## Background
Small workshops load machines by hand with parts from a bowl feeder. They need a six-axis collaborative robot arm that stands on the bench beside the feeder and works next to people without a fence. A camera at its wrist finds each part, and a vacuum gripper lifts it.

## Goals
- Payload 5 kg at the tool flange, gripper and camera included.
- Reach 850 mm from the base axis with the tool pointing down.
- Each joint turns ±360° at 180°/s.
- Return to a taught point within ±0.05 mm.
- Lift parts up to 0.2 kg by a flat face 20 mm across.
- Sense contact at the tool up to 50 N and 10 N m.
- Give way under overload without damage, and hold its pose with full payload when power fails.
- No single electronic fault may leave a joint driven.
- Change the gripper by hand, without tools, with at most 30 N on the release.

## Constraints
- 4,000 a year.
- At most 24 kg with gripper and camera.
- Indoors, IP54.
- Bench: four M8 screws and two 8 mm pins on a 132 mm circle.
- Tool face: ISO 9409-1-50-4-M6.
- Control box: 48 V behind a 10 A breaker, 200 W on average, RS-485. Its 12.1 mm cable arrives level along the bench.
- Tool port: M8, eight pins, with 24 V at 1 A, two digital inputs, two digital outputs and two analogue inputs.
- Camera: 90 × 25 × 25 mm, two M3 threads 45 mm apart, USB.
- Gripper: 98 mm square, 24 V, with a 15 mm peg necked to 9 mm and eight contact pads. Camera and gripper are driven from their own box through 5 mm cables.

## Design

## What the joints must carry

The links set the levers: 425 mm upper arm, 392.2 mm forearm, and a wrist of 99.7 and 99.6 mm. With the tool pointing down, its face gets 425 + 392 + 100 = 917 mm out, past the 850 mm asked.

- **Shoulder.** The worst lever is 817 + 141 = 958 mm, as the two wrist lengths stand square to each other. The payload gives 5 × 9.81 × 0.958 = 47 N m. The links add about 58 N m by estimated masses, so 105 N m in all.
- **Wrist 1.** 5 × 9.81 × 0.141 = 6.9 N m, and about 8 N m with the wrist's own weight.
- **Accuracy.** 0.05 mm at 958 mm is 0.003° at the shoulder.

## Decisions

1. **Two joint modules, three of each.** One size throughout would mean fewer parts. But a large gear and motor weigh 1.3 kg more than a small set. Three of them at the wrist would add 4 × 9.81 × 0.82 = 32 N m at the shoulder, and 137 N m is beyond the 106 N m that its motor can lift continuously. So base, shoulder and elbow are Ø116, and the wrists Ø75.

2. **Upper arm and forearm side by side.** In one plane the forearm would fold onto the upper arm. Here their centre lines lie 131 mm apart, which leaves 131 − 43 − 37.5 = 50.5 mm between the tubes.

3. **Strain wave gears, 101 to 1.** A planetary gear with 3 arcmin of play would let the tool move 0.8 mm. The flexspline is held and the circular spline drives the output, so a 100 to 1 set gives 101. The 0.003° becomes 0.3° at the motor, which its encoder can resolve. A second encoder reads the output.

4. **Motors sized by the shoulder.** 180°/s is 30 rpm, or 3,030 rpm at the motor.

| | Large | Small |
|---|---|---|
| Needed, full reach | 105 N m | 8 N m |
| Motor, continuous, 75% through the gear | 1.4 × 101 × 0.75 = 106 N m | 0.25 × 101 × 0.75 = 19 N m |
| Gear, full life / joint, peak | 67 / 150 N m | 7.8 / 28 N m |
| Motor speed at 48 V | 3,500 rpm | 4,600 rpm |
| Output bearing, tilting | 258 N m | 74 N m |

5. **A pin brake with a slipping star.** A friction brake on the motor shaft would need a spring of at least 75 N, and a coil strong enough to hold that force off all day. Here a 2.4 W or 1.5 W coil lifts only a pin. Without power the pin drops between the eight arms of a hardened star. The star sits between two dry linings on the rotor hub. On a large joint it slips at 130 N × 2 × 0.3 × 0.023 m × 101 = 181 N m, and at 242 N m with a friction of 0.4. That is above the 150 N m peak and below the 284 N m that the gear bears for a moment. The small joints slip at 29 to 39 N m.

6. **Wires through the joints.** Outside loops that follow ±360° are 0.65 to 1.1 m long and can snag. Power and bus run through hollow shafts, with clear bores of 21.2 and 9.75 mm, and are tied on both sides of each joint so that no twist reaches a plug. Each pole has two AWG20 wires to the elbow, one AWG20 in the forearm behind a 5 A fuse, then AWG24 and AWG26 behind 3 A fuses. Camera and gripper keep their own cables outside, because their own box drives them.

7. **Two processors on each drive board.** One runs the motor and the other reads the output. Either alone can remove the torque and drop the pin.

8. **Toothed rims and V-clamps.** A ring of axial screws would need a flange wider than the joint, so that a key could pass the housing. Instead, two rims with 20 face teeth are drawn together by a split ring with two M5 screws, all inside Ø116. The forearm's smaller connection has 16 teeth and M4 screws. One double-width tooth allows only one position. The wrists have room only for a spigot in a collar with eight radial M3 screws, one of them 6° out of pattern.

9. **Welded tubes.** Turning the upper arm whole, from Ø116 with an 80 mm bore, takes a 4.3 kg blank. An Ø86 × 3 tube with two short turned ends needs 0.5 kg of tube and two rings of 0.6 kg. Its stress is 105,000 / 15,700 = 7 MPa. The forearm is Ø75 × 2.5.

10. **A slanted housing rim.** It rises at 18° (21° on the wrists) over the branch and drops on the far side to about the level of the brake plate. With the cap off, a straight key reaches the encoder's screws.

11. **Force sensor in the tool flange.** Six spokes of 7075-T6, 4.4 mm thick, carry the strain gauges. Stop screws set to 0.07 mm limit their tilt just past the wrists' 28 N m.

12. **Wedge lock for the gripper.** A sprung slide catches the peg under its head at 10°. A 50 N pull pushes the slide back with 50 × tan 10° = 9 N, and the two springs give 11 N even without friction. But 50 N sideways at the cup pries with 50 × 148 / 35.5 = 208 N, or 37 N on the slide: whether friction and the peg's bore hold that has to be tested, or the wedge made flatter. The button needs 21 N at the end of its stroke.

## Making the pieces

- **Housings:** A380, die-cast, because three sizes cover 24,000 a year. They have 1 to 1.3° draft, and 0.6 mm of stock where seats are bored.
- **Elbow piece:** A356, gravity cast round a sand core, as no steel core could leave the bend. Wall 4 mm.
- **Foot and clamp halves:** forged 6061-T6, then turned and milled.
- **Tube ends, output flanges, sensor housing, adapter:** turned 6061-T6. Arm teeth and screw holes are cut after welding, so that the ends stay true to each other.
- **Shafts and hubs:** turned and ground 42CrMo4.
- **Brake stars and plates:** stamped C45, hardened, and S355.
- **Caps, wire bridges, wire bushes:** moulded in PC-ABS, PA6-GF30 and PA6.
- **Changer plate and lock slide:** stainless steel, ground to 3.04 mm, because their thickness sets how far the wedge runs.
- **Bought:** gears with output bearings, motors, ball bearings, seals, encoder rings, solenoids, connectors, gripper and camera.

## Assembly and service

1. Build each joint in its housing: stator and seal, shaft, hub with brake, gear, output flange with cable tube. Then fit plate, encoders and board from the cap end.
2. Clamp the base joint to the foot, connect its wires and close the cover.
3. Clamp on shoulder joint, upper tube, elbow joint, elbow piece and forearm. Screw on the three wrists and the sensor, plugging in wires at each stage.
4. Fit the caps. By then each rubber ring, slipped on before its connection closed, has been stretched over the clamp or collar as soon as its screws were tight.
5. Fit changer, bracket, camera and gripper, then clip and strap their cables.

Boards, brakes and encoders come out from under the caps, because neither encoder ring is glued.

## Check against the brief

| Target | Verdict |
|---|---|
| 5 kg payload | Not shown: with the load's centre at the tool face, the shoulder needs an estimated 105 of its motor's 106 N m. To be tested with weighed links; if it gets too hot, it needs a stronger motor. At full reach, shoulder and wrist 1 exceed their gears' full-life ratings, which costs gear life; how much has to be worked out from the cell's duty, and may call for larger gears |
| 850 mm reach | Met: 917 mm, or 908 mm with the gripper just clear of the bench |
| ±360° | Missed: the bench stops the upper arm, at the elbow the wrist meets the shoulder near 160°, and with the tool turned back toward the forearm the camera can meet wrist 1. Wire twist and the outside cables' loops to be tested. The controller stops these moves short of contact, with room for a hand. Question to the buyer: will the shorter ranges do? |
| 180°/s | Met at light load only. A full-reach lift with 5 kg takes 105 × 3.14 / 0.75 = 440 W at the motor shaft, before winding losses, and the whole arm has 480 W. The controller slows such lifts and combined moves to stay within that. At 3.14 × 0.958 = 3 m/s the tool can also injure, so beside people it keeps to a speed set by contact forces, which have still to be measured. Question to the buyer: are these slower moves acceptable? |
| ±0.05 mm | To be tested |
| 0.2 kg parts, 20 mm face | Weight met: 2 N, and 0.2 × 3.14² × 0.958 = 1.9 N more in a full-speed turn, on a cup rated 9 N. Its 18 mm leave 1 mm all round: the camera's aim has to be tested |
| 50 N, 10 N m sensing | To be tested |
| Overload, power loss | Pose missed at first: the tool sinks up to 13 mm before the pins catch, and up to 10 mm more while the shoulder's star slips. Question to the buyer: how far may it sink? Less needs stars with more arms. Slip and holding to be tested on each joint. With power on, the pins are up and only the motors give way: the gears' load in a crash at speed has to be worked out |
| Single fault | Two independent cut-offs; to be tested |
| Release 30 N | Not shown: the springs take 21 N, and whether friction stays within the other 9 N has to be measured |
| 24 kg | Not shown: 21.8 kg by estimate, only 9% below; to be weighed |
| IP54, 200 W average | To be tested |
| Bench, tool face, port, supply, camera and gripper mounts | Met: 8.5 mm holes and 8 mm pin seats on 132 mm; four M6 on 50 mm; eight-pin M8 with all signals and 24 V at 1 A; 48 V and RS-485 through a level gland for 7 to 13 mm; M3 holes 45 mm apart; 15 mm bore and eight spring pins |
| 4,000 a year | Processes chosen for it; not costed |

These points stay open:
- The pin may need up to an eighth of a turn of the motor to meet an arm of the star. That is under 0.45° at the shoulder, or 7.5 mm at the tool, and 0.0078 × (958 + 533 + 141) = 13 mm when elbow and wrist 1 sink too. The shoulder's star then slips as it stops the fall, by up to 0.0078 × 105 / (181 − 105) = 0.0108 rad, or 10 mm more, with gear friction left out. Four arms would double both, but leave the pin wider gaps. Whether the pins drop in between eight, and what the sinking does to a hand under the tool, has to be tested.
- With 5 kg on top of the gripper, the shoulder motor draws 11.8 A while lifting, against 10.8 A continuous. That is more than the 5 kg asked, so the controller must limit the time of such lifts, by a value still to be worked out.
- The outside tool cables can snag, so safe work beside people is missed there. An elastic cord must draw each loop in against the arm, clear of hands and sleeves. Its fixing points, length and pull have to be worked out; whether it still follows the joints, and how much its pull disturbs the force sensor, has to be tested.
- The encoder and converter chips' pin numbers must be checked against their data sheets before boards are ordered.

The model that follows doesn't have the cords yet. They, the tests of the brake pins, the shoulder motor and the gripper's lock, the gears' life and crash loads, the values for the limits on speed, travel and lifting time, and the buyer's answers hold up its release.

design.py (build123d, millimetres) builds the pieces and their assembly, and ends with product, the parts list, where each made piece names the folder of its shop programs. Its other words: bodies: what moves as one, the first standing still; joins: how the copies of a body hold; joints: a tree, each at 0 in the pose drawn; stops: copies that meet at the end of a range; couples: gears, screws, belts and cables; springs: their two ends; order: each copy with the way it comes from, and how far; show: about six seconds of the product at work; stands: false if it is held, hung or bolted down; mounted: what a wall, door or bench holds; part_of: the larger machine; yearly: how many are made in a year; spec: the ratings, loads, sizes and flows of such a product; drives: what moves each axis; tools: tool points with their payload; harnesses: wires and cables with their ends, holds and runs, cut to length. Part 1 of 3:

FILE: design.py
"""Six-axis collaborative arm, 5 kg at 850 mm, with a vacuum gripper and a wrist camera."""
from functools import cache
from math import cos, pi, radians, sin, tan
from types import SimpleNamespace as Sizes

from build123d import *


# ---- Axes
SHOULDER_HEIGHT, UPPER_ARM, FOREARM = 162.5, 425, 392.2
UPPER_ARM_SIDE, FOREARM_SIDE, WRIST_SIDE = 138, 7, 133.3  # beside the base axis
WRIST_LENGTH, TOOL_LENGTH = 99.7, 99.6
POSE = Sizes(base=0, shoulder=19, elbow=79, wrist_1=-30, wrist_2=0, wrist_3=0)
TRAVEL, SPEED, RATIO = 360, 180, 101
READINGS = (POSE.base, -90 - POSE.shoulder, POSE.elbow, 90 + POSE.wrist_1, 90 + POSE.wrist_2, POSE.wrist_3)

# ---- Clamp connections: face teeth on two rims, drawn together by a split ring with a V-groove
WIDE = Sizes(r=58, rim=46.5, neck=44, bore=41.5, teeth=20, screw_r=51, screw=5, head=8.8)  # under the flat rings
NARROW = Sizes(r=46.5, rim=35, neck=32.5, bore=30, teeth=16, screw_r=39.3, screw=4, head=7.5)
CLAMP_ROOM, CLAMP_WIDTH, CLAMP_PLAY, CLAMP_GAP = 6.5, 12, 0.4, 2  # room: from the parting to each shoulder
FLANK, TOOTH_TIP, RIM_EDGE, KEY_DEPTH = 30, 1.2, 3.2, 1.4
CLAMP_SEAT, CLAMP_SCREW, CLAMP_THREAD = 10, 20, 13
CLAMP_SUNK, WIDE_BAND = 1, 2 * CLAMP_ROOM

# ---- Flat rings: moulded, stretched on by 1.4 to 2.3%, with a lip at each edge that a shoulder folds back; drawn at their free size
BAND_WALL, BAND_GRIP, BAND_LIP = 1.8, 0.8, 0.4
BAND_EDGE = ((0, -1.5), (0.9, -1.1), (0.25, -0.2), (0.7, BAND_LIP), (BAND_WALL, -0.6))  # out from the bore, and past the shoulder

# ---- Wrist connections: a spigot in a collar, with radial countersunk screws
COLLAR_R, COLLAR, SPIGOT_R, SPIGOT, SPIGOT_LIP = 36.2, 8, 32, 8, 33.3
COLLAR_SCREWS, COLLAR_SCREW_AT, COLLAR_GAP = 8, 3.9, 0.5  # screws from the collar's end; gap to the housing that turns beside it
COLLAR_KEY = 6  # one screw stands so many degrees out of the pattern, so that a collar fits one way only

# ---- Fits, on the radius
SLIP, PRESS, BOND, CENTRED = 0.02, 0.025, 0.025, 0.01
BEARING_FIT = 0.002  # low in k5: the thin rings grow by 3 to 12 um, their C3 clearance is 13 or more, and the preload spring keeps both on their shoulders
STOCK, DRAFT, BRANCH_DRAFT = 0.6, 1.3, 1  # die castings

# ---- The two joint modules. Origin: where the joint's axis (z, toward the cap) meets the branch's (x).
LARGE = Sizes(
    name="Large", r=58, end=-63, branch=62, blend=5, wall=2.6, rim=40, slant=18,
    top=71, top_tilt=5, top_edge=10, crown=900, posts=(45, 135, 225, 315), post_r=50, cap_screw=12, skirt_end=48, wear_proud=0,
    # gear and output bearing
    gear=25, gear_r=55, seat=-19, brim=3.5, outer_ring=20, pitch_r=31.75, spline_r=42.5, spline=(-56, -46), cord=1, brim_seal=93, spline_seal=67,
    bolt=4, bolts=12, gear_bolt_r=51, gear_bolt=30, flange_bolts=16, flange_bolt_r=37.5, flange_bolt=25, flange_web=6, flange_r=WIDE.rim,
    # shaft, bearings and seal as (bore, outside, width)
    bulkhead=6, front=(30, 42, 7), front_z=-64.5, preload=1.5, rear=(35, 47, 7), seal=(35, 45, 5), lip=1.5,
    shaft_bore=26.5, generator_seat=33, generator_end=-42, shaft_collar=37.5, hub_seat=32, tube=(21.2, 25.4, 24.5), tube_end=-70.7, steady=(25, 32, 4),
    # motor and brake
    stator=85, stack=13, winding=5.5, stator_rim=2.2, air=63, rotor_bore=51, stack_z=-2, lead_r=47.5, lead_angle=-22,
    star_z=17.5, star=1.9, star_r=41, star_seat=40, star_face=54, circlip=(37.5, 1.75, 6), guard_r=45.4, guard=(-14, 30),
    pressure_ring=0.91, hub_flats=38.4, star_spring=1.6, spring_free=2.8, spring_sheet=0.6, spring_force=130,
    pin=6, pin_r=38, pin_angle=180, solenoid=19, nose=12, nose_pitch=1,
    # plate, encoders and board
    plate_z=21, plate=3.04, plate_r=53.8, plate_hole=27, flat=41, tab=47.5, pole_pairs=64, head_r=24.28, ring_bore=24, pillar=24, bundle_r=1.8,
    boss=3.6, boss_r=48.5, dowel=(4, 16), dowels=(105, 255), plate_screw=(4, 12), plate_screws=(75, 165, 195, 285),
    sockets=((-17, 33, 0), (34.5, 15, 90), (-31, 18, 0), (35, -1, 90), (0, -45, 0), (-44, 19, 0), (3, 34, 0)),  # 48 V twice, bus twice, motor, brake, fused 48 V
    leads=(47, 50, 46, 40, 94, 32, 47),  # free lengths of the wires to these sockets
    contacts=2,  # to each pole of the 48 V and to each phase
    rated=67, peak=150)
SMALL = Sizes(
    name="Small", r=37.5, end=-47.5, branch=43.7, blend=6, wall=2.1, rim=22, slant=21,
    top=56.5, top_tilt=2, top_edge=10, crown=500, posts=(60, 180, 300), post_r=30, cap_screw=6, skirt_end=18, wear_proud=0.3,
    # gear and output bearing
    gear=14, gear_r=35, seat=-23.5, brim=2.5, outer_ring=12.5, pitch_r=17.8, spline_r=25, spline=(-47, -41), cord=0.6, brim_seal=57, spline_seal=38,
    bolt=3, bolts=8, gear_bolt_r=32, gear_bolt=20, flange_bolts=8, flange_bolt_r=22, flange_bolt=16, flange_web=5, flange_r=SPIGOT_LIP,
    # shaft, bearings and seal as (bore, outside, width)
    bulkhead=5, front=(17, 26, 5), front_z=-53, preload=1, rear=(20, 27, 4), seal=(20, 26, 4), lip=1,
    shaft_bore=14, generator_seat=19, generator_end=-39, shaft_collar=21.5, hub_seat=18, tube=(9.75, 12.7, 12.2), tube_end=-59, steady=(12, 18, 4),
    # motor and brake
    stator=50, stack=8, winding=4, stator_rim=1.6, air=35, rotor_bore=26, stack_z=-11.5, lead_r=30, lead_angle=-32,
    star_z=2, star=1.21, star_r=25.5, star_seat=22, star_face=31, circlip=(21, 1.2, 4.2), guard_r=28, guard=(-20, 40),
    pressure_ring=0.61, hub_flats=20.6, star_spring=1.2, spring_free=2.1, spring_sheet=0.3, spring_force=38,
    pin=3, pin_r=23.8, pin_angle=120, solenoid=13, nose=8, nose_pitch=0.75,
    # plate, encoders and board
    plate_z=5, plate=1.9, plate_r=34, plate_hole=17, flat=21, tab=27.5, pole_pairs=32, head_r=11.24, ring_bore=11.5, pillar=30, bundle_r=1.4,
    boss=3.4, boss_r=30, dowel=(3, 12), dowels=(90, 210), plate_screw=(3, 8), plate_screws=(150, 270),
    sockets=((-19.5, -2, 180), (2.5, 20, 0), (-19.5, 8, 90), (2.5, 28, 0), (-3, -26.3, 0), (-27, 9, 90)),
    leads=(32, 58, 36, 62, 79, 30), contacts=1,
    rated=7.8, peak=28)
LONG_BRANCH = SMALL.branch + WRIST_SIDE - FOREARM_SIDE - WRIST_LENGTH  # wrist 2
WRIST_BAND = COLLAR + COLLAR_GAP - SMALL.wear_proud
BRANCH_STEP, POST, POST_THREAD, GUARD = 0.3, 3.4, 9, 2
WEAR_RING, WEAR_LIP, WEAR_STEP, PILOT, SPLINE_STEP, FLANGE_HUB = 3, 0.8, 0.5, 1.5, 0.5, 4
TAB, TAB_HIGH, TAB_BEND, DOWEL_SLOT, STANDOFF, STUD, LONG_STUD, BOARD = 6, 21, 3, 0.6, 10, 6, 8, 1.6
ENCODER_GAP, ENCODER_RING, ENCODER_TRACKS, ENCODER_HUB = 1.3, 2.4, 7.2, 4.4  # gap: a read head of 0.9 and 0.4 of air
ENCODER_SETTING, RING_SCREW, RING_SCREW_AT = 0.8, (2.5, 3), 2  # a ring slides so far each way; a screw stands so far from the end of its hub
MOTOR_RING_SCREWS, RING_SLIT_AT = (155, 205), 170  # a straight key reaches the screws over the low side of the rim
RING_CLAMP, RING_SLIT, RING_CLAMP_SCREW, RING_CLAMP_SEAT = 5.5, 0.4, (2, 8), (3.2, 4.5)  # the head's seat: out from the bore, and beside the slit
BUSH_SEAT, BUSH_BRIM, BUSH_WALL, BUSH_MOUTH = 3, 1.2, 2.5, 3
BRIDGE, BRIDGE_ARM, BRIDGE_POST, BRIDGE_TIE = 2, 7, 13, 9
SOLENOID_HIGH, BRAKE_STROKE, FRICTION_WASHER, BRAKE_SHIM, KEY_PLAY = 20, 3, 1, 0.5, 0.075
CAP_WALL, CAP_BEAD, CAP_BEAD_HIGH, CAP_POCKET, CAP_NOTCH, CAP_FLOOR, CAP_DRAFT = 2.2, 1.7, 2, 6.6, 5, 2, 1.2
CAP_SKIRT, CAP_PLAY, SKIRT_LEAN = 1.2, 0.25, 8  # the bead reaches down round the housing's rim: it centres the cap and hides the gasket
GASKET, GASKET_SQUEEZED, GASKET_WIDTH = 2.4, 1.6, 3.1  # closed-cell foam, self-adhesive toward the cap

# ---- Foot, tubes and elbow
FOOT_R, FOOT_SKIRT, FOOT_CONE, FOOT_BOLT_R, FOOT_HOLE, FOOT_SINK, FOOT_SEAT = 74.5, 19, 81, 66, 8.5, 13.5, 15
FOOT_BOLTS = (45, 135, 225, 315)
FOOT_POCKET, FOOT_POCKET_R, FOOT_POCKET_ANGLE, FOOT_POCKET_Z = 8.3, 67, 55, 23
FOOT_PIN, FOOT_PIN_SLOT, FOOT_PIN_LEAD = 8, 1.2, 0.5
FOOT_ROOM, FOOT_WEB, FOOT_WEB_HOLE, FORGE_DRAFT = 54, (70, 80), 26, 4
COVER_R, COVER, COVER_SEAT, COVER_SCREW_R = 60, 1.52, 4, 56.8
GLAND_Z, GLAND_FACE, GLAND_SPOT, EARTH_AT, FOOT_PLUG = 24, 68, 30, (0, -36), (-24, -8, 16)
UPPER_R, UPPER_WALL, UPPER_FLARE = 43, 3, (10.5, 26.5)  # the flare runs between these distances from the parting
FOREARM_R, FOREARM_WALL, FOREARM_FLARE = 37.5, 2.5, (10.5, 19.5)
UPPER_SEAM, FOREARM_SEAM, WRIST_SEAM = 30, 23, 10  # the welds of the tubes' ends, from the parting or the shoulder; dressed flush
BACKING, BACKING_WALL, BACKING_PLAY = 5, 2, 0.15  # the spigot that centres a tube and backs its weld
ELBOW_REACH, ELBOW_WALL = 70.5, 4
ELBOW_FULLNESS = (1, 0.995, 0.98, 0.97, 0.97, 0.985, 1)  # of the back of the bend, against a quarter ellipse
UPPER_END = (WIDE, UPPER_R, UPPER_WALL, UPPER_FLARE, UPPER_SEAM)
FOREARM_END = (NARROW, FOREARM_R, FOREARM_WALL, FOREARM_FLARE, FOREARM_SEAM)
FOOT_PARTING = SHOULDER_HEIGHT + LARGE.end - CLAMP_ROOM
ELBOW_PARTING = UPPER_ARM_SIDE - FOREARM_SIDE + LARGE.end - CLAMP_ROOM
BRANCH_PARTING = LARGE.branch + CLAMP_ROOM
UPPER_TUBE = UPPER_ARM - 2 * BRANCH_PARTING
FOREARM_TUBE = FOREARM - ELBOW_REACH - SMALL.branch - COLLAR

# ---- Force sensor and tool face (ISO 9409-1-50-4-M6); z from the tool face toward the wrist
FACE_R, FACE_PROUD, FACE_RECESS, FACE_RECESS_DEEP, FACE_BOLT_R, FACE_PIN = 31.5, 6.5, 31.5, 6.5, 25, 6
FLEXURE, FLEXURE_NECK, FLEXURE_HOLE, FLEXURE_HOLE_R, SPOKES = (12.6, 14.8, 19.6), 12, 11, 18.7, 6
SPOKE, LEDGE, LEDGE_BORE, LEDGE_SCREW_R, TOOL_STANDOFF = 4.4, 3, 23.5, 27.5, 5
NECK_RADIUS, STOP_SCREW, STOP_GAP, STOP_ANGLES = 1, (4, 6), 0.07, (12, 102, 192, 282)
LEDGE_SCREWS, TOOL_POSTS = (30, 90, 150, 210, 270, 330), (65, 180, 295)
SEAL_Z, SEAL_GROOVE_R, TOOL_BOARD_R, TOOL_BOARD_FLAT = 9.5, 30.8, 31.6, 16.5
TOOL_SOCKETS = ((-0.3, -23.2, 180), (-14, 0, 90), (12, 0, 90))  # arm, tool socket, gauges
TOOL_TIE, TIE_SLOT, TIE_SLOTS_APART = (-0.3, -7.7), (3.6, 1.6), 5  # where the arm's wires are tied to the tool board
SENSOR_TOP = TOOL_LENGTH + SMALL.end - COLLAR_GAP
SOCKET_Z, SOCKET_FACE, SOCKET_FLAT = 33, 36.5, 14
LEDGE_TOP, GAUGE_Z = FLEXURE[2] + LEDGE, FLEXURE[1] + SPOKE

# ---- Camera mount: a level arm, a slope, and a level pad
BRACKET, BRACKET_ARM, BRACKET_PAD, BRACKET_CORNER = 4.76, 40, 57, 4
BRACKET_KNEE, BRACKET_DROP, BRACKET_SLOPE, BRACKET_BEND = 70, 14, 30, 5
CAMERA_AT, CAMERA, CAMERA_SCREWS = 113, (25, 90, 25), 45
CAMERA_SOCKET, CAMERA_PLUG_LEAN, CAMERA_PLUG, USB_C = (6, 35.5, -4), 40, (6.5, 12, 20, 28), (2.4, 8.25, 6.5)  # the socket from the middle of the camera's back
CLIP_EYES, CLIP_SCREW_AT, CLIP_WIDTH, CLIP_WALL = (52, 45.5), 62, 12, 1.6  # camera's cable, gripper's cable

# ---- Quick changer: a sprung slide catches the gripper's peg under its head; z from the adapter's lower face
ADAPTER_R, ADAPTER, ADAPTER_SEAT, ADAPTER_SPIGOT, ADAPTER_BORE = 35.5, 24, 17, 4, 20
CHANGER_PLATE, CHANGER_SCREW_R, CHANGER_SCREWS, CHANGER_THREAD = 3.04, 29.5, (20, 160, 200, 340), 8
PEG, PEG_NECK, PEG_HEAD, PEG_NOSE, PEG_WEDGE = 15, 9, 16, (8, 6), 10  # nose: across its tip, and long
LOCK, LOCK_WIDTH, LOCK_TONGUE, LOCK_HEAD, LOCK_EYE, LOCK_CORNER = 3.04, 22, 12, 30, 16, 2
LOCK_FRONT, LOCK_BACK, LOCK_OFFSET, LOCK_STROKE, LOCK_TAKE_UP, LOCK_PLAY = -16, 24, 2.7, 2.8, 0.7, 0.2
LOCK_SPRING, LOCK_SPRING_WIRE, LOCK_SPRING_COILS, LOCK_SPRING_AT = 3, 0.45, 14, 5
LOCK_SPRING_FREE, LOCK_SPRING_FITTED = 16, 13  # the button takes 11 N, and 21 N at the end of its stroke
BUTTON, BUTTON_PROUD, BUTTON_BACK, BUTTON_WALL, BUTTON_PLAY = (38, 9), 3, -28.5, 3, 0.6
CONTACTS, CONTACTS_WIDTH, CONTACTS_HIGH, CONTACTS_NOSE, CONTACTS_AT = (20, 39), 13, 12, (10, 8), 27  # from and to along x
GRIPPER_PLUG, GRIPPER_PLUG_REACH, GRIPPER_PLUG_TAIL, M8_THREAD = 10, 20, 16, 7
DOWEL, DOWEL_IN_FACE = 45, 5

# ---- Gripper
COUPLING, COUPLING_BOSS = 2, (33, 9)
GRIPPER, GRIPPER_TOP, GRIPPER_LID, GRIPPER_BAND, GRIPPER_BODY, GRIPPER_FOOT, GRIPPER_CORNER = 98, 78, 19, 6, 65, 80, 14
PIPE_R, PIPE, PIPE_THREAD, PIPE_STUD, CUP_R, CUP = 6, 52, 9.73, 8, 9, 10  # the stud is G1/8
PIPE_FLATS, PIPE_FLATS_LONG, PIPE_FLATS_Z = 10, 8, -7  # for a spanner
STRAP, STRAP_WALL, STRAP_AT, TOOL_CABLE, STRAP_EYE = 26, 2.5, (126, 215), 5, 6.5
ADAPTER_Z = -BRACKET - ADAPTER
COUPLING_Z = ADAPTER_Z - CHANGER_PLATE
GRIPPER_Z = COUPLING_Z - COUPLING - GRIPPER_LID - GRIPPER_BODY
LOCK_END = LOCK_BACK + LOCK_STROKE

for j in (LARGE, SMALL):  # heights that follow from the stack
    j.wear_z = j.end - j.wear_proud
    j.mouth = j.wear_z + WEAR_LIP
    j.web = j.spline[0] - j.flange_web
    j.gear_face = j.seat - j.brim - j.outer_ring
    j.floor = j.seat + j.bulkhead
    j.seal_z = j.seat + j.rear[2] + j.lip
    j.stack_top = j.stack_z + j.stack
    j.hub_z = j.stack_z - 2.5
    j.washers = (j.star_z - FRICTION_WASHER, j.star_z + j.star)
    j.pressure_z = j.washers[1] + FRICTION_WASHER
    j.flats_z = j.pressure_z - FRICTION_WASHER / 2
    j.spring_z = j.pressure_z + j.pressure_ring
    j.shim_z = j.spring_z + j.star_spring
    j.circlip_z = j.shim_z + BRAKE_SHIM
    j.plate_top = j.plate_z + j.plate
    j.dowel_z = j.plate_top - j.dowel[1]
    j.dowel_hole, j.screw_hole = round(j.dowel[1] - j.plate + 1), round(j.plate_screw[1] - j.plate + 3)
    j.board_z = j.plate_top + STANDOFF
    j.hub_top = j.board_z - ENCODER_GAP - ENCODER_RING
    j.steady_z = j.hub_top - j.steady[2]
    j.board_top = j.board_z + BOARD
    j.ring_z = j.board_top + ENCODER_GAP
    j.ring_r = j.head_r + ENCODER_TRACKS / 2
    j.tube_top = j.ring_z + ENCODER_RING + ENCODER_HUB
    j.bridge_z = j.board_top + STANDOFF
    j.bridge_posts, j.bridge_pillar = (j.posts[0], j.posts[-1]), j.pillar - STANDOFF - BRIDGE
    j.cap_seat = j.board_top + j.pillar + CAP_FLOOR
    j.pocket = j.front_z - j.preload
    j.flange_end = j.tube_end - BUSH_SEAT

UP = (Align.CENTER, Align.CENTER, Align.MIN)
DOWN = (Align.CENTER, Align.CENTER, Align.MAX)
FLIP, HANGING = Rot(180, 0, 0), Rot(0, 180, 0)


# ==== Helpers
def slope(degrees):
    return tan(radians(degrees))


def polar(r, degrees, *z):
    return (r * cos(radians(degrees)), r * sin(radians(degrees)), *z)


def frame(origin, z, x):
    return Location(Plane(origin, x_dir=x, z_dir=z))


def along_x(x=0):
    """A frame on a branch: its z points out along the branch, its x to the cap."""
    return frame((x, 0, 0), (1, 0, 0), (0, 0, 1))


def spaced(count, start=0):
    return [start + 360 * k / count for k in range(count)]


def circle_of(r, angles, z=0):
    return [Pos(polar(r, a, z)) for a in angles]


def radial(r, angles, z):
    return [Rot(0, 0, a) * Pos(0, 0, z) * along_x(r) for a in angles]


def collar_screws(r, z):
    first, *others = spaced(COLLAR_SCREWS, 180 / COLLAR_SCREWS)
    return radial(r, [first + COLLAR_KEY, *others], z)


def outline(corners, plane=Plane.XY):
    """A closed sketch through corners (x, y); a third entry breaks the corner, as on a drawing: "C0.5" or "R3"."""
    with BuildSketch(plane) as sketch:
        with BuildLine():
            Polyline(*[c[:2] for c in corners], close=True)
        make_face()
        for x, y, *broken in corners:
            if broken:
                corner = sketch.vertices().sort_by_distance((x, y))[0]
                (chamfer if broken[0][0] == "C" else fillet)(corner, float(broken[0][1:]))
    return sketch.sketch


def half_section(corners):
    return outline(corners, Plane.XZ)


def turned(corners):
    with BuildPart() as piece:
        revolve(half_section(corners), Axis.Z)
    return piece.part


def ring_section(inner, outer, low, high, *edge):
    return [(inner, low), (outer, low, *edge), (outer, high, *edge), (inner, high)]


def rim_plane(j, lift=0):
    return Plane((0, 0, j.rim), x_dir=(1, 0, slope(j.slant)), z_dir=(-slope(j.slant), 0, 1)).offset(lift)


# ==== Clamp connection
def rim_section(c, parting, way):
    """From the bore over the toothed rim to the foot of the neck; way: the side that the teeth face."""
    neck = RIM_EDGE + (c.rim - c.neck) * slope(FLANK)
    corners = [(c.bore, -TOOTH_TIP), (c.rim, -TOOTH_TIP, "C0.3"), (c.rim, RIM_EDGE), (c.neck, neck), (c.neck, CLAMP_ROOM)]
    return [(r, parting - way * t, *edge) for r, t, *edge in corners]


def gap_angles(c, wide_tooth):
    """One rim of each pair has a tooth of double width, the other the hollow for it."""
    return spaced(c.teeth)[1:] if wide_tooth else spaced(c.teeth, 180 / c.teeth)


def gap_depth(c, r):
    return r * slope(90 / c.teeth) * slope(FLANK)


def key_width(c):
    return (c.bore + c.rim) * sin(pi / c.teeth)


def tooth_gaps(c, wide_tooth):
    """What is cut from a rim that faces +z, with the parting at z = 0."""
    start, run = c.bore - 2, c.rim - c.bore + 3
    root = gap_depth(c, start)
    half = (root + 2) / slope(FLANK)
    with BuildPart() as gap:
        extrude(outline([(0, -root), (half, 2), (-half, 2)], Plane.YZ.offset(start)), run, dir=(1, 0, -gap_depth(c, 1)))
        split(bisect_by=Plane.XY.offset(TOOTH_TIP + 0.1), keep=Keep.BOTTOM)
    with BuildPart() as gaps:
        with Locations(*[Rot(0, 0, a) for a in gap_angles(c, wide_tooth)]):
            add(gap.part)
        if not wide_tooth:
            with Locations((start + run / 2, 0, -KEY_DEPTH)):
                Box(run, key_width(c), 3, align=UP)
    return gaps.part


def clamp_section(c):
    bore, groove, half = c.neck + CLAMP_PLAY, c.rim + CLAMP_PLAY, CLAMP_WIDTH / 2
    mouth, floor = (RIM_EDGE + (c.rim - r) * slope(FLANK) for r in (bore, groove))
    return ring_section(bore, c.r - CLAMP_SUNK, -half, half, "C0.4") + [(bore, mouth), (groove, floor), (groove, -floor), (bore, -mouth)]


def clamp_screw_seat(c):
    return frame((c.screw_r, CLAMP_SEAT, 0), (0, 1, 0), (1, 0, 0))


def make_clamp_half(c):
    """Two like halves make a clamp: each has one end counterbored and one tapped."""
    with BuildPart() as half:
        revolve(half_section(clamp_section(c)), Axis.Z)
        split(bisect_by=Plane.ZX.offset(CLAMP_GAP / 2))
        with BuildSketch(Plane(clamp_screw_seat(c))):
            with Locations((c.head / 2, 0)):
                SlotCenterToCenter(c.head, c.head)
        extrude(amount=c.r, mode=Mode.SUBTRACT)
        with Locations(clamp_screw_seat(c)):
            Cylinder(c.screw / 2 + 0.15, CLAMP_SEAT, align=DOWN, mode=Mode.SUBTRACT)
        with Locations(frame((-c.screw_r, 0, 0), (0, 1, 0), (1, 0, 0))):
            Cylinder(c.screw / 2, CLAMP_THREAD, align=UP, mode=Mode.SUBTRACT)
    return half.part


def band_section(seat, width):
    """seat: the radius that it is stretched onto; width: between the two shoulders."""
    edge = [(seat - BAND_GRIP + out, width / 2 + past) for out, past in BAND_EDGE]
    return edge + [(r, -z) for r, z in edge[::-1]]


def make_flat_ring(seat, width):
    return turned(band_section(seat, width))


# ==== Joint housings
def housing_skin(j, branch):
    """Barrel and branch, blended, cut off at the slanted rim, with the stock for the branch's connection."""
    with BuildPart() as skin:
        Cylinder(j.r, 4 * j.r, rotation=(0, 0, 180))
        with Locations(along_x()):
            Cylinder(j.r - BRANCH_STEP, 3 * j.r, align=UP)
        fillet([e for e in skin.edges() if e.geom_type not in (GeomType.LINE, GeomType.CIRCLE)], j.blend)
        split(bisect_by=rim_plane(j), keep=Keep.BOTTOM)
        split(bisect_by=Plane.XY.offset(j.mouth - STOCK))
        split(bisect_by=Plane.YZ.offset(branch + STOCK), keep=Keep.BOTTOM)
        r, length = stub(j)
        with Locations(along_x(branch + STOCK)):
            Cone(r + STOCK + 0.3, r + STOCK, length, align=UP)
    return skin.part


def stub(j):
    return (WIDE.rim, CLAMP_ROOM + TOOTH_TIP) if j is LARGE else (COLLAR_R, COLLAR)


def room_r(j, z):
    """The inside of the barrel on the motor's side."""
    return j.r - j.wall - (j.rim + j.r * slope(j.slant) - z) * slope(DRAFT)


def lip_r(j):
    return j.rear[1] / 2 - 1.5


def gear_room(j):
    mouth, seat, bearing = j.mouth - STOCK, j.seat - STOCK, j.rear[1] / 2 - STOCK
    shoulder, middle, r = seat + j.rear[2], j.seal_z - j.lip / 2, j.gear_r - 0.3
    return turned([(0, mouth), (r, mouth), (r - (seat - mouth) * slope(DRAFT), seat, "R1"), (bearing + 0.1, seat), (bearing - 0.2, shoulder),
                   (lip_r(j) - STOCK, shoulder), (lip_r(j) - STOCK - 0.1, middle), (0, middle)])


def motor_room(j):
    """Round the bearing hub, the stator's seat, the posts of board and plate, and the guard that keeps the branch's wires off the brake star."""
    hub, hub_top, seal = j.rear[1] / 2 + 3, j.seal_z + j.seal[2], j.seal[1] / 2 - STOCK
    bore, ledge, middle = j.stator / 2 - STOCK, j.stator / 2 - j.stator_rim + 0.7, j.seal_z - j.lip / 2
    with BuildPart() as room:
        revolve(half_section([
            (0, middle), (lip_r(j) - STOCK - 0.1, middle), (lip_r(j) - STOCK, j.seal_z + STOCK), (seal - 0.2, j.seal_z + STOCK), (seal + 0.1, hub_top),
            (hub, hub_top, "R0.8"), (hub + 0.4, j.floor, "R1"), (ledge - 0.4, j.floor, "R1"), (ledge, j.stack_z + STOCK), (bore - 0.1, j.stack_z + STOCK),
            (bore + 0.3, j.stack_top), (bore + 3.4, j.stack_top, "R0.8"), (bore + 4.1, j.floor, "R0.8"), (room_r(j, j.floor), j.floor, "R0.8"),
            (room_r(j, j.top), j.top), (0, j.top)]), Axis.Z)
        with BuildSketch(Plane.XY.offset(j.plate_z + STOCK)):
            for angles, half in ((j.posts, POST), (j.dowels + j.plate_screws, j.boss)):
                with Locations(*[Rot(0, 0, angle) * Pos(j.r, 0) for angle in angles]):
                    SlotOverall(2 * j.r - j.stator - 3, 2 * half)
        extrude(amount=j.floor - j.plate_z - STOCK - 1, taper=-DRAFT, mode=Mode.SUBTRACT)
        with BuildSketch(Plane.XY.offset(j.plate_z - 0.5)):
            with BuildLine(mode=Mode.PRIVATE):
                guard = CenterArc((0, 0), j.guard_r, j.guard[0], j.guard[1] - j.guard[0])
            SlotArc(guard, GUARD)
        extrude(amount=j.floor - j.plate_z, taper=-DRAFT, mode=Mode.SUBTRACT)
    return room.part


def branch_room(j, branch):
    """The way for the wires; on the large housing also the ring-shaped pocket behind the clamp."""
    mouth, bore = branch + STOCK + stub(j)[1], (WIDE.bore if j is LARGE else SPIGOT_R) - 0.4
    taper, sill = mouth * slope(BRANCH_DRAFT), j.floor + 2
    with BuildPart() as room:
        if j is LARGE:
            inner, outer = WIDE.rim + 1, j.r - 3
            add(along_x() * turned([(inner + taper, 0), (outer - taper, 0), (outer, mouth), (inner, mouth)]))
            Cylinder(j.r - 0.2, 4 * j.r, rotation=(0, 0, 180), mode=Mode.SUBTRACT)
        with Locations(along_x()):
            Cone(bore - taper, bore, mouth, align=UP)
        revolve(half_section([(0, j.end), (j.r - 0.3, j.end), (j.r - 0.3, sill - 0.5), (room_r(j, sill), sill), (room_r(j, j.top), j.top), (0, j.top)]),
                Axis.Z, mode=Mode.SUBTRACT)
    return room.part


def gear_bores(j):
    step, shoulder, bearing = j.wear_z + WEAR_RING, j.seat + j.rear[2], j.rear[1] / 2 + BOND
    return [(j.r + 1, j.mouth), (j.gear_r + WEAR_STEP, j.mouth, "C0.3"), (j.gear_r + WEAR_STEP, step), (j.gear_r, step), (j.gear_r, j.seat),
            (bearing, j.seat, "C0.4"), (bearing, shoulder), (lip_r(j), shoulder), (lip_r(j), j.seal_z + 1)]


def motor_bores(j):
    return [(j.stator / 2 + 0.9, j.stack_top + 0.4), (j.stator / 2 + BOND, j.stack_top - 0.5), (j.stator / 2 + BOND, j.stack_z), (j.seal[1] / 2 + 0.5, j.stack_z),
            (j.seal[1] / 2 + 0.5, j.seal_z + j.seal[2]), (j.seal[1] / 2, j.seal_z + j.seal[2] - 0.8), (j.seal[1] / 2, j.seal_z), (lip_r(j) - 1, j.seal_z)]


def post_faces(j):
    """The posts are faced in one setting with the stator's seat."""
    return [(j.plate_r + 0.3, j.plate_z + STOCK + 0.2), (j.plate_r + 0.3, j.plate_z), (j.stator / 2, j.plate_z)]


def collar_section(shoulder):
    return [(SPIGOT_R, shoulder + COLLAR, "C0.4"), (COLLAR_R, shoulder + COLLAR), (COLLAR_R, shoulder)]


def branch_cut(j, branch):
    """The turned outline of a branch, from inside its bore to its shoulder."""
    end = rim_section(WIDE, branch + CLAMP_ROOM, 1) if j is LARGE else collar_section(branch)
    return [(end[0][0] - 1.5, branch - 2.5), (end[0][0], branch - 1), *end, (j.r + 2, branch)]


def make_housing(j, branch):
    with BuildPart() as housing:
        add(housing_skin(j, branch))
        for room in (gear_room(j), motor_room(j), branch_room(j, branch)):
            add(room, mode=Mode.SUBTRACT)
        revolve(half_section([(0, j.mouth - 1), (j.r + 1, j.mouth - 1), *gear_bores(j), (0, j.seal_z + 1)]), Axis.Z, mode=Mode.SUBTRACT)
        revolve(half_section([(0, j.stack_top + 0.4), *motor_bores(j), (0, j.seal_z)]), Axis.Z, mode=Mode.SUBTRACT)
        revolve(half_section([(j.stator / 2, j.plate_z + 1), *post_faces(j)]), Axis.Z, mode=Mode.SUBTRACT)
        add(along_x() * turned([(0, branch - 2.5), *branch_cut(j, branch), (j.r + 2, branch + 10), (0, branch + 10)]), mode=Mode.SUBTRACT)
        with Locations(*circle_of(j.gear_bolt_r, spaced(j.bolts), j.seat)):
            Cylinder(j.bolt / 2, j.bulkhead + 2, align=UP, mode=Mode.SUBTRACT)
        with Locations(*circle_of(j.post_r, j.posts, j.plate_z)):
            Cylinder(1.5, POST_THREAD, align=DOWN, mode=Mode.SUBTRACT)
        with Locations(*circle_of(j.boss_r, j.dowels, j.plate_z)):
            Cylinder(j.dowel[0] / 2 - CENTRED, j.dowel_hole, align=DOWN, mode=Mode.SUBTRACT)
        with Locations(*circle_of(j.boss_r, j.plate_screws, j.plate_z)):
            Cylinder(j.plate_screw[0] / 2, j.screw_hole, align=DOWN, mode=Mode.SUBTRACT)
        if j is LARGE:
            add(along_x(BRANCH_PARTING) * tooth_gaps(WIDE, False), mode=Mode.SUBTRACT)
        else:
            with Locations(*[along_x() * at for at in collar_screws(COLLAR_R, branch + COLLAR - COLLAR_SCREW_AT)]):
                add(countersunk_hole(6), mode=Mode.SUBTRACT)
    return housing.part


@cache
def countersunk_hole(depth):
    """For ISO 10642 M3."""
    return turned([(0, 0.2), (3.6, 0.2), (1.6, -1.8), (1.6, -depth), (0, -depth)])


# ==== Caps
def cap_side(j, more, draft=CAP_DRAFT):
    low = j.rim - j.r * slope(j.slant) - 3
    r = j.r + 0.4 + more
    return turned([(0, low), (r, low), (r - (j.top + 10 - low) * slope(draft), j.top + 10), (0, j.top + 10)])


def cap_dome(j, inset):
    """The top is slightly crowned, and falls away from the branch."""
    with BuildPart() as dome:
        add(cap_side(j, -inset))
        with Locations(Pos(0, 0, j.top) * Rot(0, -j.top_tilt, 0) * Pos(0, 0, -j.crown)):
            Sphere(j.crown - inset, rotation=(0, -90, 0), mode=Mode.INTERSECT)
        fillet(dome.edges().filter_by(GeomType.BSPLINE), j.top_edge - inset)
    return dome.part


def cap_outside(j):
    with BuildPart() as bead:
        add(cap_side(j, CAP_BEAD - 0.4, CAP_DRAFT / 2))
        split(bisect_by=rim_plane(j, GASKET_SQUEEZED + CAP_BEAD_HIGH), keep=Keep.BOTTOM)
        fillet(bead.faces().filter_by(GeomType.PLANE).sort_by(Axis.Z)[-1].edges(), 0.6)
    with BuildPart() as cap:
        if j is SMALL:  # the raised field on the tall side
            add(cap_side(j, 0.4))
            extrude(outline([(-11, 0), (11, 0), (10, 32), (-10, 32)], Plane.YZ), -2 * j.r, mode=Mode.INTERSECT)
        add(cap_dome(j, 0))
        add(bead.part)
        split(bisect_by=rim_plane(j, -CAP_SKIRT))
        with Locations(*circle_of(j.post_r, j.posts, j.cap_seat)):
            Cone(CAP_POCKET / 2, CAP_POCKET / 2 + 0.5, 20, align=UP, mode=Mode.SUBTRACT)
            Cylinder(1.7, CAP_FLOOR, align=DOWN, mode=Mode.SUBTRACT)
        with BuildSketch(Plane.XY.offset(j.cap_seat)):  # the screws' pockets are open to the side
            with PolarLocations(j.post_r, len(j.posts), j.posts[0]):
                Rectangle(j.top_edge, CAP_NOTCH, align=(Align.MIN, Align.CENTER))
        extrude(amount=20, taper=-CAP_DRAFT, mode=Mode.SUBTRACT)
    return cap.part


def cap_inside(j):
    boss = CAP_POCKET + 3
    with BuildPart() as room:
        add(cap_dome(j, CAP_WALL))
        with BuildSketch(Plane.XY.offset(j.cap_seat - CAP_FLOOR)):
            with PolarLocations(j.post_r + 2, len(j.posts), j.posts[0]):
                SlotCenterToCenter(4, boss)
        extrude(amount=25, taper=-CAP_DRAFT, mode=Mode.SUBTRACT)
    return room.part


def skirt_gap(j):
    """Over the branch the skirt ends short of the rim; its ends lean, so that the mould can part along them."""
    with BuildPart() as gap:
        with Locations(Pos(j.skirt_end, 0, j.rim + j.skirt_end * slope(j.slant)) * Rot(0, SKIRT_LEAN, 0)):
            Box(2 * j.r, 4 * j.r, 2 * j.r, align=(Align.MIN, Align.CENTER, Align.CENTER))
        split(bisect_by=rim_plane(j, CAP_PLAY), keep=Keep.BOTTOM)
    return gap.part


def cap_rebate(j):
    """For the gasket and the housing's rim."""
    with BuildPart() as rebate:
        add(skirt_gap(j))
        Cylinder(j.r + CAP_PLAY, j.top, align=UP)
        split(bisect_by=rim_plane(j, GASKET_SQUEEZED), keep=Keep.BOTTOM)
    return rebate.part


def make_cap(j):
    with BuildPart() as cap:
        add(cap_outside(j))
        add(cap_rebate(j), mode=Mode.SUBTRACT)
        add(cap_inside(j), mode=Mode.SUBTRACT)
    return cap.part


def gasket_ellipses(j):
    return [(r / cos(radians(j.slant)), r) for r in (j.r, j.r - GASKET_WIDTH)]


def make_cap_gasket(j):
    outer, inner = gasket_ellipses(j)
    with BuildPart() as gasket:
        with BuildSketch():
            Ellipse(*outer)
            Ellipse(*inner, mode=Mode.SUBTRACT)
        extrude(amount=GASKET)
    return gasket.part


# ==== Made pieces inside a joint
def spigot_section(shoulder, way):
    return [(SPIGOT_R - SLIP, shoulder + way * SPIGOT, "C0.5"), (SPIGOT_R - SLIP, shoulder)]


def flange_section(j):
    face, hub, pilot = j.spline[0], j.tube[2] / 2 + FLANGE_HUB, j.spline[0] + PILOT
    if j is LARGE:
        web, boss = j.web, j.front[1] / 2 + FLANGE_HUB
        outside = [(hub, j.tube_end), (boss, j.tube_end), (boss, web), (WIDE.bore, web), *rim_section(WIDE, j.end - CLAMP_ROOM, -1), (j.flange_r, j.end)]
    else:
        shoulder = j.end - COLLAR_GAP
        outside = [(hub, shoulder - SPIGOT), *spigot_section(shoulder, -1), (j.flange_r, shoulder)]
    return [(j.tube[2] / 2, j.flange_end, "C0.4"), (hub, j.flange_end, "C0.5"), *outside, (j.flange_r, pilot, "C0.5"), (j.spline_r, pilot, "C0.3"), (j.spline_r, face),
            (j.pitch_r + 1, face), (j.pitch_r + 1, face - 0.8), (j.front[1] / 2, face - 0.8, "C0.3"), (j.front[1] / 2, j.pocket), (j.tube[2] / 2, j.pocket)]


def make_output_flange(j):
    with BuildPart() as flange:
        revolve(half_section(flange_section(j)), Axis.Z)
        with Locations(*circle_of(j.flange_bolt_r, spaced(j.flange_bolts), j.web)):
            Cylinder(j.bolt / 2 + 0.2, j.flange_web, align=UP, mode=Mode.SUBTRACT)
            if j is SMALL:
                Cylinder(3, SPIGOT, align=DOWN, mode=Mode.SUBTRACT)
        if j is LARGE:
            add(Pos(0, 0, j.end - CLAMP_ROOM) * FLIP * tooth_gaps(WIDE, True), mode=Mode.SUBTRACT)
        else:
            with Locations(*collar_screws(SPIGOT_R, j.end - COLLAR_GAP - COLLAR_SCREW_AT)):
                Cylinder(1.5, 8, align=DOWN, mode=Mode.SUBTRACT)
    return flange.part


def shaft_section(j, grinding=0):
    """From the output end: front journal, wave generator's seat, collar, rear journal, hub's seat. Its end stops the outer ring of the tube's bearing."""
    front_end, collar = j.front_z + j.front[2], j.shaft_collar / 2
    front, rear = (bearing[0] / 2 + BEARING_FIT + grinding for bearing in (j.front, j.rear))
    generator, hub = (seat / 2 + PRESS + grinding for seat in (j.generator_seat, j.hub_seat))
    return [(j.shaft_bore / 2, j.front_z), (front, j.front_z, "C0.4"), (front, front_end), (generator, front_end, "C0.3"), (generator, j.generator_end),
            (collar, j.generator_end), (collar, j.seat), (rear, j.seat), (rear, j.hub_z, "C0.4"), (hub, j.hub_z), (hub, j.steady_z, "C0.3"),
            (j.hub_seat / 2 - 1, j.steady_z), (j.shaft_bore / 2, j.steady_z - 1)]


def make_motor_shaft(j):
    return turned(shaft_section(j))


def hub_section(j, grinding=0):
    rotor, face, seat, groove = j.rotor_bore / 2 - BOND, j.star_face / 2, j.star_seat / 2 - BOND, j.circlip[0] / 2
    bore, groove_top = j.hub_seat / 2 - grinding, j.circlip_z + j.circlip[1]
    return [(bore, j.hub_z, "C0.3"), (rotor, j.hub_z, "C0.5"), (rotor, j.stack_top + 2), (face, j.stack_top + 2), (face, j.washers[0], "C0.3"), (seat, j.washers[0]),
            (seat, j.circlip_z - 0.1), (groove, j.circlip_z - 0.1), (groove, groove_top), (seat, groove_top),  # DIN 471
            (seat, j.hub_top, "C0.4"), (bore, j.hub_top, "C0.3")]


def make_rotor_hub(j):
    """Two flats above the brake star drive the pressure ring."""
    with BuildPart() as hub:
        revolve(half_section(hub_section(j)), Axis.Z)
        with Locations(*radial(j.hub_flats / 2, (90, 270), j.flats_z)):
            Box(j.star_seat, j.star_seat, 3, align=(Align.MIN, Align.CENTER, Align.MIN), mode=Mode.SUBTRACT)
    return hub.part


def make_pressure_ring(j):
    """It spreads the wave spring's force over the upper lining, and turns with the hub, so that both faces of the star brake."""
    with BuildPart() as ring:
        Cylinder(j.star_face / 2 - 1, j.pressure_ring, align=UP)
        with BuildSketch():
            Circle(j.star_seat / 2 + KEY_PLAY)
            Rectangle(j.star_face, j.hub_flats + 2 * KEY_PLAY, mode=Mode.INTERSECT)
        extrude(amount=j.pressure_ring, mode=Mode.SUBTRACT)
    return ring.part


def cable_tube_section(j):
    """Carried at both ends: bonded into the output flange, and sliding in a ball bearing in the rotor hub, so that it comes out with the flange."""
    bore, body, seat = (d / 2 for d in j.tube)
    journal, ring, relief, shoulder = j.steady[0] / 2 - CENTRED, j.ring_bore / 2 - CENTRED, j.steady_z - 1, j.ring_z - ENCODER_SETTING
    return [(bore, j.tube_end, "C0.3"), (seat - BOND, j.tube_end, "C0.3"), (seat - BOND, j.pocket), (body, j.pocket), (body, relief),
            (journal, relief), (journal, shoulder - 1), (ring, shoulder), (ring, j.tube_top, "C0.3"), (bore, j.tube_top, "C0.3")]


def make_cable_tube(j):
    return turned(cable_tube_section(j))


def make_wire_bush(j):
    """Where the twisting wires bend out of the cable tube, they lie on its round mouth."""
    bore, seat, face = j.tube[0] / 2, j.tube[2] / 2 - BOND, j.flange_end - BUSH_BRIM
    return turned([(bore, face, f"R{BUSH_MOUTH}"), (seat + BUSH_WALL, face, "R0.5"), (seat + BUSH_WALL, j.flange_end), (seat, j.flange_end, "R0.4"),
                   (seat, j.tube_end, "C0.3"), (bore, j.tube_end)])


def wear_ring_section(j):
    """The flat ring runs on its lip, and keeps it in the housing's mouth."""
    inner, outer = j.flange_r + 0.25, j.gear_r + WEAR_STEP + 0.04
    return [(inner, 0), (j.r, 0), (j.r, WEAR_LIP), (outer, WEAR_LIP), (outer, WEAR_RING, "C0.3"), (inner, WEAR_RING)]


def make_wear_ring(j):
    return turned(wear_ring_section(j))


def star_corners(j):
    """Eight arms, any of which the brake pin can stop: share of the tip's radius, angle, corner radius. The pin is drawn midway between two."""
    arm = [(0.81, -9, 0.06), (1, -4, 0.04), (1, 4, 0.04), (0.81, 9, 0.06)]
    return [(*polar(share * j.star_r, turn + angle), f"R{corner * j.star_r:.1f}") for turn in spaced(8, j.pin_angle + 22.5) for share, angle, corner in arm]


def make_brake_star(j):
    with BuildPart() as star:
        extrude(outline(star_corners(j)), j.star)
        Hole(j.star_seat / 2 + KEY_PLAY)
    return star.part


def finger_root(j):
    """The plate's straight edge, and where the bend of its finger begins."""
    root = j.tab - j.plate - TAB_BEND
    return root - 0.8 * j.plate, root


def dowel_slot(j):
    """The second dowel stands in a slot that points at the first, so that their distance needn't be held."""
    return Pos(polar(j.boss_r, j.dowels[1])) * Rot(0, 0, sum(j.dowels) / 2 - 90)


def make_mounting_plate(j):
    """It carries the brake's solenoid, and passes the star's blow to the housing by two dowels and screws of its own. The wires from the branch are tied to its upright finger."""
    edge, root = finger_root(j)
    with BuildPart() as plate:
        with BuildSketch() as flat:
            Circle(j.plate_r)
            split(bisect_by=Plane.YZ.offset(edge), keep=Keep.BOTTOM)
            Rectangle(root, TAB, align=(Align.MIN, Align.CENTER))
            fillet(flat.vertices().filter_by_position(Axis.X, edge - 1, edge + 1), j.plate / 2)
            Circle(j.plate_hole, mode=Mode.SUBTRACT)
            with Locations(*circle_of(j.post_r, j.posts)):
                Circle(1.6, mode=Mode.SUBTRACT)
            with Locations(polar(j.boss_r, j.dowels[0])):
                Circle(j.dowel[0] / 2 + CENTRED, mode=Mode.SUBTRACT)
            with Locations(dowel_slot(j)):
                SlotCenterToCenter(DOWEL_SLOT, j.dowel[0] + 2 * CENTRED, mode=Mode.SUBTRACT)
            with Locations(*circle_of(j.boss_r, j.plate_screws)):
                Circle(j.plate_screw[0] / 2 + 0.2, mode=Mode.SUBTRACT)
            with Locations(polar(j.pin_r, j.pin_angle)):
                Circle(j.nose / 2, mode=Mode.SUBTRACT)
        extrude(amount=j.plate)
        extrude(half_section([(root - 2, 0), (j.tab, 0, f"R{TAB_BEND + j.plate}"), (j.tab, TAB_HIGH), (j.tab - j.plate, TAB_HIGH),
                              (j.tab - j.plate, j.plate, f"R{TAB_BEND}"), (root - 2, j.plate)]), TAB / 2, both=True)
    return plate.part


def make_wire_bridge(j):
    """Stands over the output encoder. The wires from the hollow shaft are tied to its post, so that their twist and pull stop short of the plugs."""
    middle = Vector(j.bundle_r + BRIDGE_ARM / 2 + 1, 0)
    with BuildPart() as bridge:
        with BuildSketch():
            with Locations((j.bundle_r, 0)):
                RectangleRounded(BRIDGE_ARM, BRIDGE_ARM, 1, align=(Align.MIN, Align.CENTER))
            for end in circle_of(j.post_r, j.bridge_posts):
                SlotCenterPoint((middle + end.position) / 2, middle, BRIDGE_ARM)
            with Locations(*circle_of(j.post_r, j.bridge_posts)):
                Circle(1.6, mode=Mode.SUBTRACT)
        extrude(amount=BRIDGE)
        with BuildSketch(Plane.XY.offset(BRIDGE)):
            with Locations((j.bundle_r, 0)):
                RectangleRounded(BRIDGE + 0.4, BRIDGE_ARM - 2.5, 0.8, align=(Align.MIN, Align.CENTER))
        extrude(amount=BRIDGE_POST, taper=1)
    return bridge.part


def make_drive_board(j):
    """The wires from the branch and the motor pass its flat side, the cable tube its middle, the solenoid its notch."""
    with BuildPart() as board:
        with BuildSketch():
            Circle(j.plate_r)
            split(bisect_by=Plane.YZ.offset(j.flat), keep=Keep.BOTTOM)
            Circle(j.steady[0] / 2 + 0.7, mode=Mode.SUBTRACT)
            with Locations(*circle_of(j.post_r, j.posts)):
                Circle(1.6, mode=Mode.SUBTRACT)
            with Locations(polar(j.pin_r + 10, j.pin_angle)):
                SlotCenterToCenter(20, j.solenoid + 1.5, rotation=j.pin_angle, mode=Mode.SUBTRACT)
        extrude(amount=BOARD)
    return board.part


# ==== Bought units inside a joint. Gears and output bearings have catalogue outside sizes and bolt circles made to order
def bolted_ring(corners, j, r, count, seal=0, faces=()):
    """seal: the bore of the O-rings that lie in these two faces, inside the bolts, squeezed by a quarter."""
    with BuildPart() as ring:
        revolve(half_section(corners), Axis.Z)
        with PolarLocations(r, count):
            Hole(j.bolt / 2 + 0.2)
        for z in faces:
            with BuildSketch(Plane.XZ):
                with Locations(((seal + j.cord) / 2, z)):
                    Rectangle(1.35 * j.cord, 1.5 * j.cord)
            revolve(axis=Axis.Z, mode=Mode.SUBTRACT)
    return ring.part


def brim_faces(j):
    return j.seat - j.brim, j.seat


def seal_places(j, faces):
    return [Pos(0, 0, z + side * j.cord / 4) for z, side in zip(faces, (1, -1))]


def make_flexspline(j):
    """A thin hat: its brim is held by the housing, its toothed mouth meshes with the circular spline."""
    inner, outer, boss, skin = j.pitch_r - 0.6, j.pitch_r - 0.1, j.gear_bolt_r - 1.5 * j.bolt, j.seat - 1
    return bolted_ring([(inner, j.spline[0]), (outer, j.spline[0]), (outer, skin - 0.5), (boss, skin - 0.5), (boss, j.seat - j.brim), (j.gear_r - SLIP, j.seat - j.brim),
                        (j.gear_r - SLIP, j.seat, "C0.6"), (boss, j.seat), (boss, skin), (inner, skin)], j, j.gear_bolt_r, j.bolts, j.brim_seal, brim_faces(j))


def make_circular_spline(j):
    """Its ground step centres it in the output bearing's inner ring; its outside centres the output flange."""
    (low, high), bore, outer = j.spline, j.pitch_r + 0.1, j.spline_r - CENTRED
    step, shoulder = outer - SPLINE_STEP, high - PILOT - 0.3
    return bolted_ring([(bore, low), (outer, low, "C0.5"), (outer, shoulder), (step, shoulder), (step, high, "C0.3"), (bore, high)],
                       j, j.flange_bolt_r, j.flange_bolts, j.spline_seal, j.spline)


def make_wave_generator(j):
    """The cam with its flexible bearing, drawn round."""
    bore, cam, (low, high), bearing = j.generator_seat / 2, j.pitch_r - 0.7, j.spline, j.front_z + j.front[2]
    return turned([(bore, bearing), (bore + 1.5, bearing), (bore + 1.5, low + 0.5), (cam, low + 0.5, "C0.5"), (cam, high, "C0.5"), (0.7 * cam, high),
                   (0.7 * cam, high - 2), (bore + 2, high - 2), (bore + 2, j.generator_end), (bore, j.generator_end, "C0.5")])

def raceway(j, play):
    """The line between the rings of the output bearing, over its crossed rollers."""
    r, z, roller = j.spline_r + 0.5 + play, j.seat - j.brim - 0.4 * j.outer_ring, 0.18 * j.outer_ring
    return [(r, z - roller), (r + roller, z), (r, z + roller)]


def make_output_bearing_inner(j):
    top, r, face, recess = j.seat - j.brim - 0.5, j.spline_r + 0.5, j.spline[1], j.spline_r - SPLINE_STEP
    with BuildPart() as ring:
        revolve(half_section([(j.pitch_r + 1, face), (recess, face), (recess, face - PILOT, "C0.3"), (r, face - PILOT), *raceway(j, 0), (r, top), (j.pitch_r + 1, top)]), Axis.Z)
        with Locations(*circle_of(j.flange_bolt_r, spaced(j.flange_bolts), j.spline[1])):
            Cylinder(j.bolt / 2, 2.75 * j.bolt, align=UP, mode=Mode.SUBTRACT)
    return ring.part


def make_output_bearing_outer(j):
    top, r = j.seat - j.brim, j.spline_r + 0.6
    low = top - j.outer_ring
    return bolted_ring([(j.gear_r - SLIP, top), (j.gear_r - SLIP, low), (r + 2.9, low), (r + 2.9, low + 3), (r, low + 3), *raceway(j, 0.1), (r, top)], j, j.gear_bolt_r, j.bolts)


def make_lip_seal(bore, outside, width):
    inner, outer = bore / 2, outside / 2
    return turned([(inner, 0.3), (inner + 0.9, 0.3), (inner + 1.2, width - 1), (outer - 0.9, width - 1), (outer - 0.9, 0), (outer, 0, "C0.4"),
                   (outer, width), (inner + 0.5, width), (inner, 1)])


def ball_track(r, width):
    return [(r, 0.25 * width), (r - 0.12 * width, 0.4 * width), (r - 0.12 * width, 0.6 * width), (r, 0.75 * width)]


def make_bearing_inner(bore, outside, width):
    r = bore / 2 + 0.16 * (outside - bore)
    return turned([(bore / 2, 0, "C0.3"), (r, 0), *ball_track(r, width), (r, width), (bore / 2, width, "C0.3")])


def make_bearing_outer(bore, outside, width):
    """With the balls and their two seals."""
    seals, ring = bore / 2 + 0.16 * (outside - bore) + 0.04, outside / 2 - 0.16 * (outside - bore)
    return turned([(seals, 0.3), (ring, 0.3), *ring_section(ring, outside / 2, 0, width, "C0.3"), (ring, width - 0.3), (seals, width - 0.3), *ball_track(seals, width)[::-1]])


def make_wave_spring(bore, outside, high, sheet, waves=3):
    """Drawn at its fitted height."""
    wave = (high - sheet) / 2
    edges = [Edge.make_spline([polar(d / 2, a, wave + wave * cos(radians(waves * a))) for a in spaced(12 * waves)], periodic=True) for d in (bore, outside)]
    with BuildPart() as spring:
        extrude(Face.make_surface_from_curves(*edges), sheet, dir=(0, 0, 1))
    return spring.part


def make_shim(j, thick=BRAKE_SHIM):
    return turned(ring_section(j.star_seat / 2, j.star_face / 2 - 1, 0, thick))


def make_circlip(groove, thick, lug):
    with BuildPart() as clip:
        with BuildSketch():
            with Locations((0.15 * lug, 0)):
                Circle(groove / 2 + 0.55 * lug)
            with Locations(*[(-groove / 2 - 0.3 * lug, side * lug) for side in (-1, 1)]):
                Circle(0.5 * lug)
                Circle(0.2 * lug, mode=Mode.SUBTRACT)
            Circle(groove / 2, mode=Mode.SUBTRACT)
            Rectangle(groove, 1.1 * lug, align=(Align.MAX, Align.CENTER), mode=Mode.SUBTRACT)
        extrude(amount=thick)
    return clip.part


def make_stator(j):
    """Laminations, end windings, and the potted block that leads the phases out past the brake star."""
    outer, inner = j.stator / 2 - j.stator_rim, j.air / 2 + 1.3
    low, high = j.stack_z - j.winding, j.stack_top + j.winding
    with BuildPart() as stator:
        revolve(half_section(ring_section(inner, outer, low, high, "C1")), Axis.Z)
        with Locations((0, 0, low), (0, 0, high)):
            with PolarLocations((outer + inner) / 2, 18, j.lead_angle + 10):
                Box(outer - inner + 2, 0.8, j.winding, mode=Mode.SUBTRACT)
        revolve(half_section(ring_section(j.air / 2, j.stator / 2, j.stack_z, j.stack_top, "C0.4")), Axis.Z)
        with Locations(Rot(0, 0, j.lead_angle) * Pos(outer - 2, 0, high - 0.5)):
            Box(j.lead_r - outer + 4, 7, j.winding - 1.2, align=(Align.MIN, Align.CENTER, Align.MAX))
    return stator.part


def make_rotor(j):
    outer = j.air / 2 - 0.6
    with BuildPart() as rotor:
        revolve(half_section([(j.rotor_bore / 2, j.stack_z - 2), (outer, j.stack_z - 2), (outer, j.stack_top + 2), (j.rotor_bore / 2, j.stack_top + 2, "C0.4")]), Axis.Z)
        with PolarLocations(outer, 20):
            Box(3, 0.5, 4 * j.r, mode=Mode.SUBTRACT)  # between the magnets
    return rotor.part


# The motor's ring faces the board from below, the output's from above; at the other's head, 3.8 away, such a field has fallen to a thousandth.
# Both slide on their seats, so that no stack of sizes enters the air gaps, and both come off for repairs: two set screws lock the motor's on the steel hub,
# and a slit hub clamps the output's round the thin tube (0.1 N m each).
# The motor's is set against a stepped gauge that lies on the board's pillars, the output's on a 0.4 feeler that lies on its head.
def motor_ring_screws(j):
    return radial(j.star_seat / 2 - BOND + RING_SCREW[1], MOTOR_RING_SCREWS, j.hub_top - RING_SCREW_AT)


def output_ring_screw(j):
    out, beside = RING_CLAMP_SEAT
    return Rot(0, 0, RING_SLIT_AT) * frame((j.ring_bore / 2 + out, beside, j.tube_top - RING_SCREW_AT), (0, 1, 0), (1, 0, 0))


def make_motor_encoder_ring(j):
    bore, lip, low, top = j.star_seat / 2, j.hub_seat / 2 - 1.4, j.hub_top - ENCODER_HUB, j.board_z - ENCODER_GAP
    hub, room = bore + RING_SCREW[1], j.hub_top + ENCODER_SETTING
    with BuildPart() as ring:
        revolve(half_section([(bore, low, "C0.3"), (hub, low), (hub, j.hub_top), (j.ring_r, j.hub_top), (j.ring_r, top), (lip, top), (lip, room), (bore, room)]), Axis.Z)
        with Locations(*motor_ring_screws(j)):
            Cylinder(RING_SCREW[0] / 2, 2 * RING_SCREW[1] + 1, mode=Mode.SUBTRACT)
    return ring.part


def make_output_encoder_ring(j):
    bore, hub, back, d = j.ring_bore / 2, j.ring_bore / 2 + RING_CLAMP, j.ring_z + ENCODER_RING, RING_CLAMP_SCREW[0]
    with BuildPart() as ring:
        revolve(half_section([(bore, j.ring_z, "C0.3"), (j.ring_r, j.ring_z), (j.ring_r, back), (hub, back), (hub, j.tube_top, "C0.3"), (bore, j.tube_top)]), Axis.Z)
        with Locations(Pos(0, 0, back) * Rot(0, 0, RING_SLIT_AT)):
            for wide, high in ((2 * hub + 1, RING_SLIT), (2 * RING_SLIT, ENCODER_HUB)):
                Box(hub + 1, wide, high, align=(Align.MIN, Align.CENTER, Align.MIN), mode=Mode.SUBTRACT)
        with Locations(output_ring_screw(j)):
            Box(2 * d, 2 * RING_SCREW_AT + RING_SLIT, hub, align=UP, mode=Mode.SUBTRACT)
            Cylinder(d / 2 + 0.1, RING_CLAMP_SEAT[1], align=DOWN, mode=Mode.SUBTRACT)
            Cylinder(d / 2, 2 * hub, align=DOWN, mode=Mode.SUBTRACT)
    return ring.part


def make_solenoid(j):
    """Its nose screws into the plate and guides the pin. Drawn energised; without current its spring drops the pin into the star."""
    pin, core, stop = j.pin / 2 + 0.05, j.pin / 2 + 1.05, 12
    return turned([(pin, -j.plate), (j.nose / 2, -j.plate), (j.nose / 2, 0), (j.solenoid / 2, 0), (j.solenoid / 2, SOLENOID_HIGH, "C0.5"),
                   (0, SOLENOID_HIGH), (0, stop), (core, stop), (core, 2), (pin, 2)])


def make_brake_pin(j):
    tip, r = -j.plate - 0.8, j.pin / 2
    return turned([(0, tip), (r, tip, "C0.4"), (r, 2 + BRAKE_STROKE), (r + 1, 2 + BRAKE_STROKE), (r + 1, 12), (0, 12)])


# ==== Foot
def foot_room_r(z):
    return FOOT_ROOM - (z - COVER_SEAT) * slope(FORGE_DRAFT)


def foot_section():
    low, high = FOOT_WEB
    return [(FOOT_WEB_HOLE, high, "C1"), (WIDE.bore, high), *rim_section(WIDE, FOOT_PARTING, 1), (WIDE.r, FOOT_PARTING - CLAMP_ROOM, "C0.3"),
            (WIDE.r, FOOT_CONE, "R10"), (FOOT_R, FOOT_SKIRT - 1, "R6"), (FOOT_R, 0, "C0.6"), (COVER_R + 0.3, 0), (COVER_R + 0.3, COVER_SEAT),
            (FOOT_ROOM, COVER_SEAT), (foot_room_r(low), low, "R5"), (FOOT_WEB_HOLE, low, "C1")]


def foot_posts(z):
    """A small wire bridge hangs from the web here: it holds the twisting wires on the base's axis, short of their plug."""
    return [Pos(0, 0, z) * HANGING * at for at in circle_of(SMALL.post_r, SMALL.bridge_posts)]
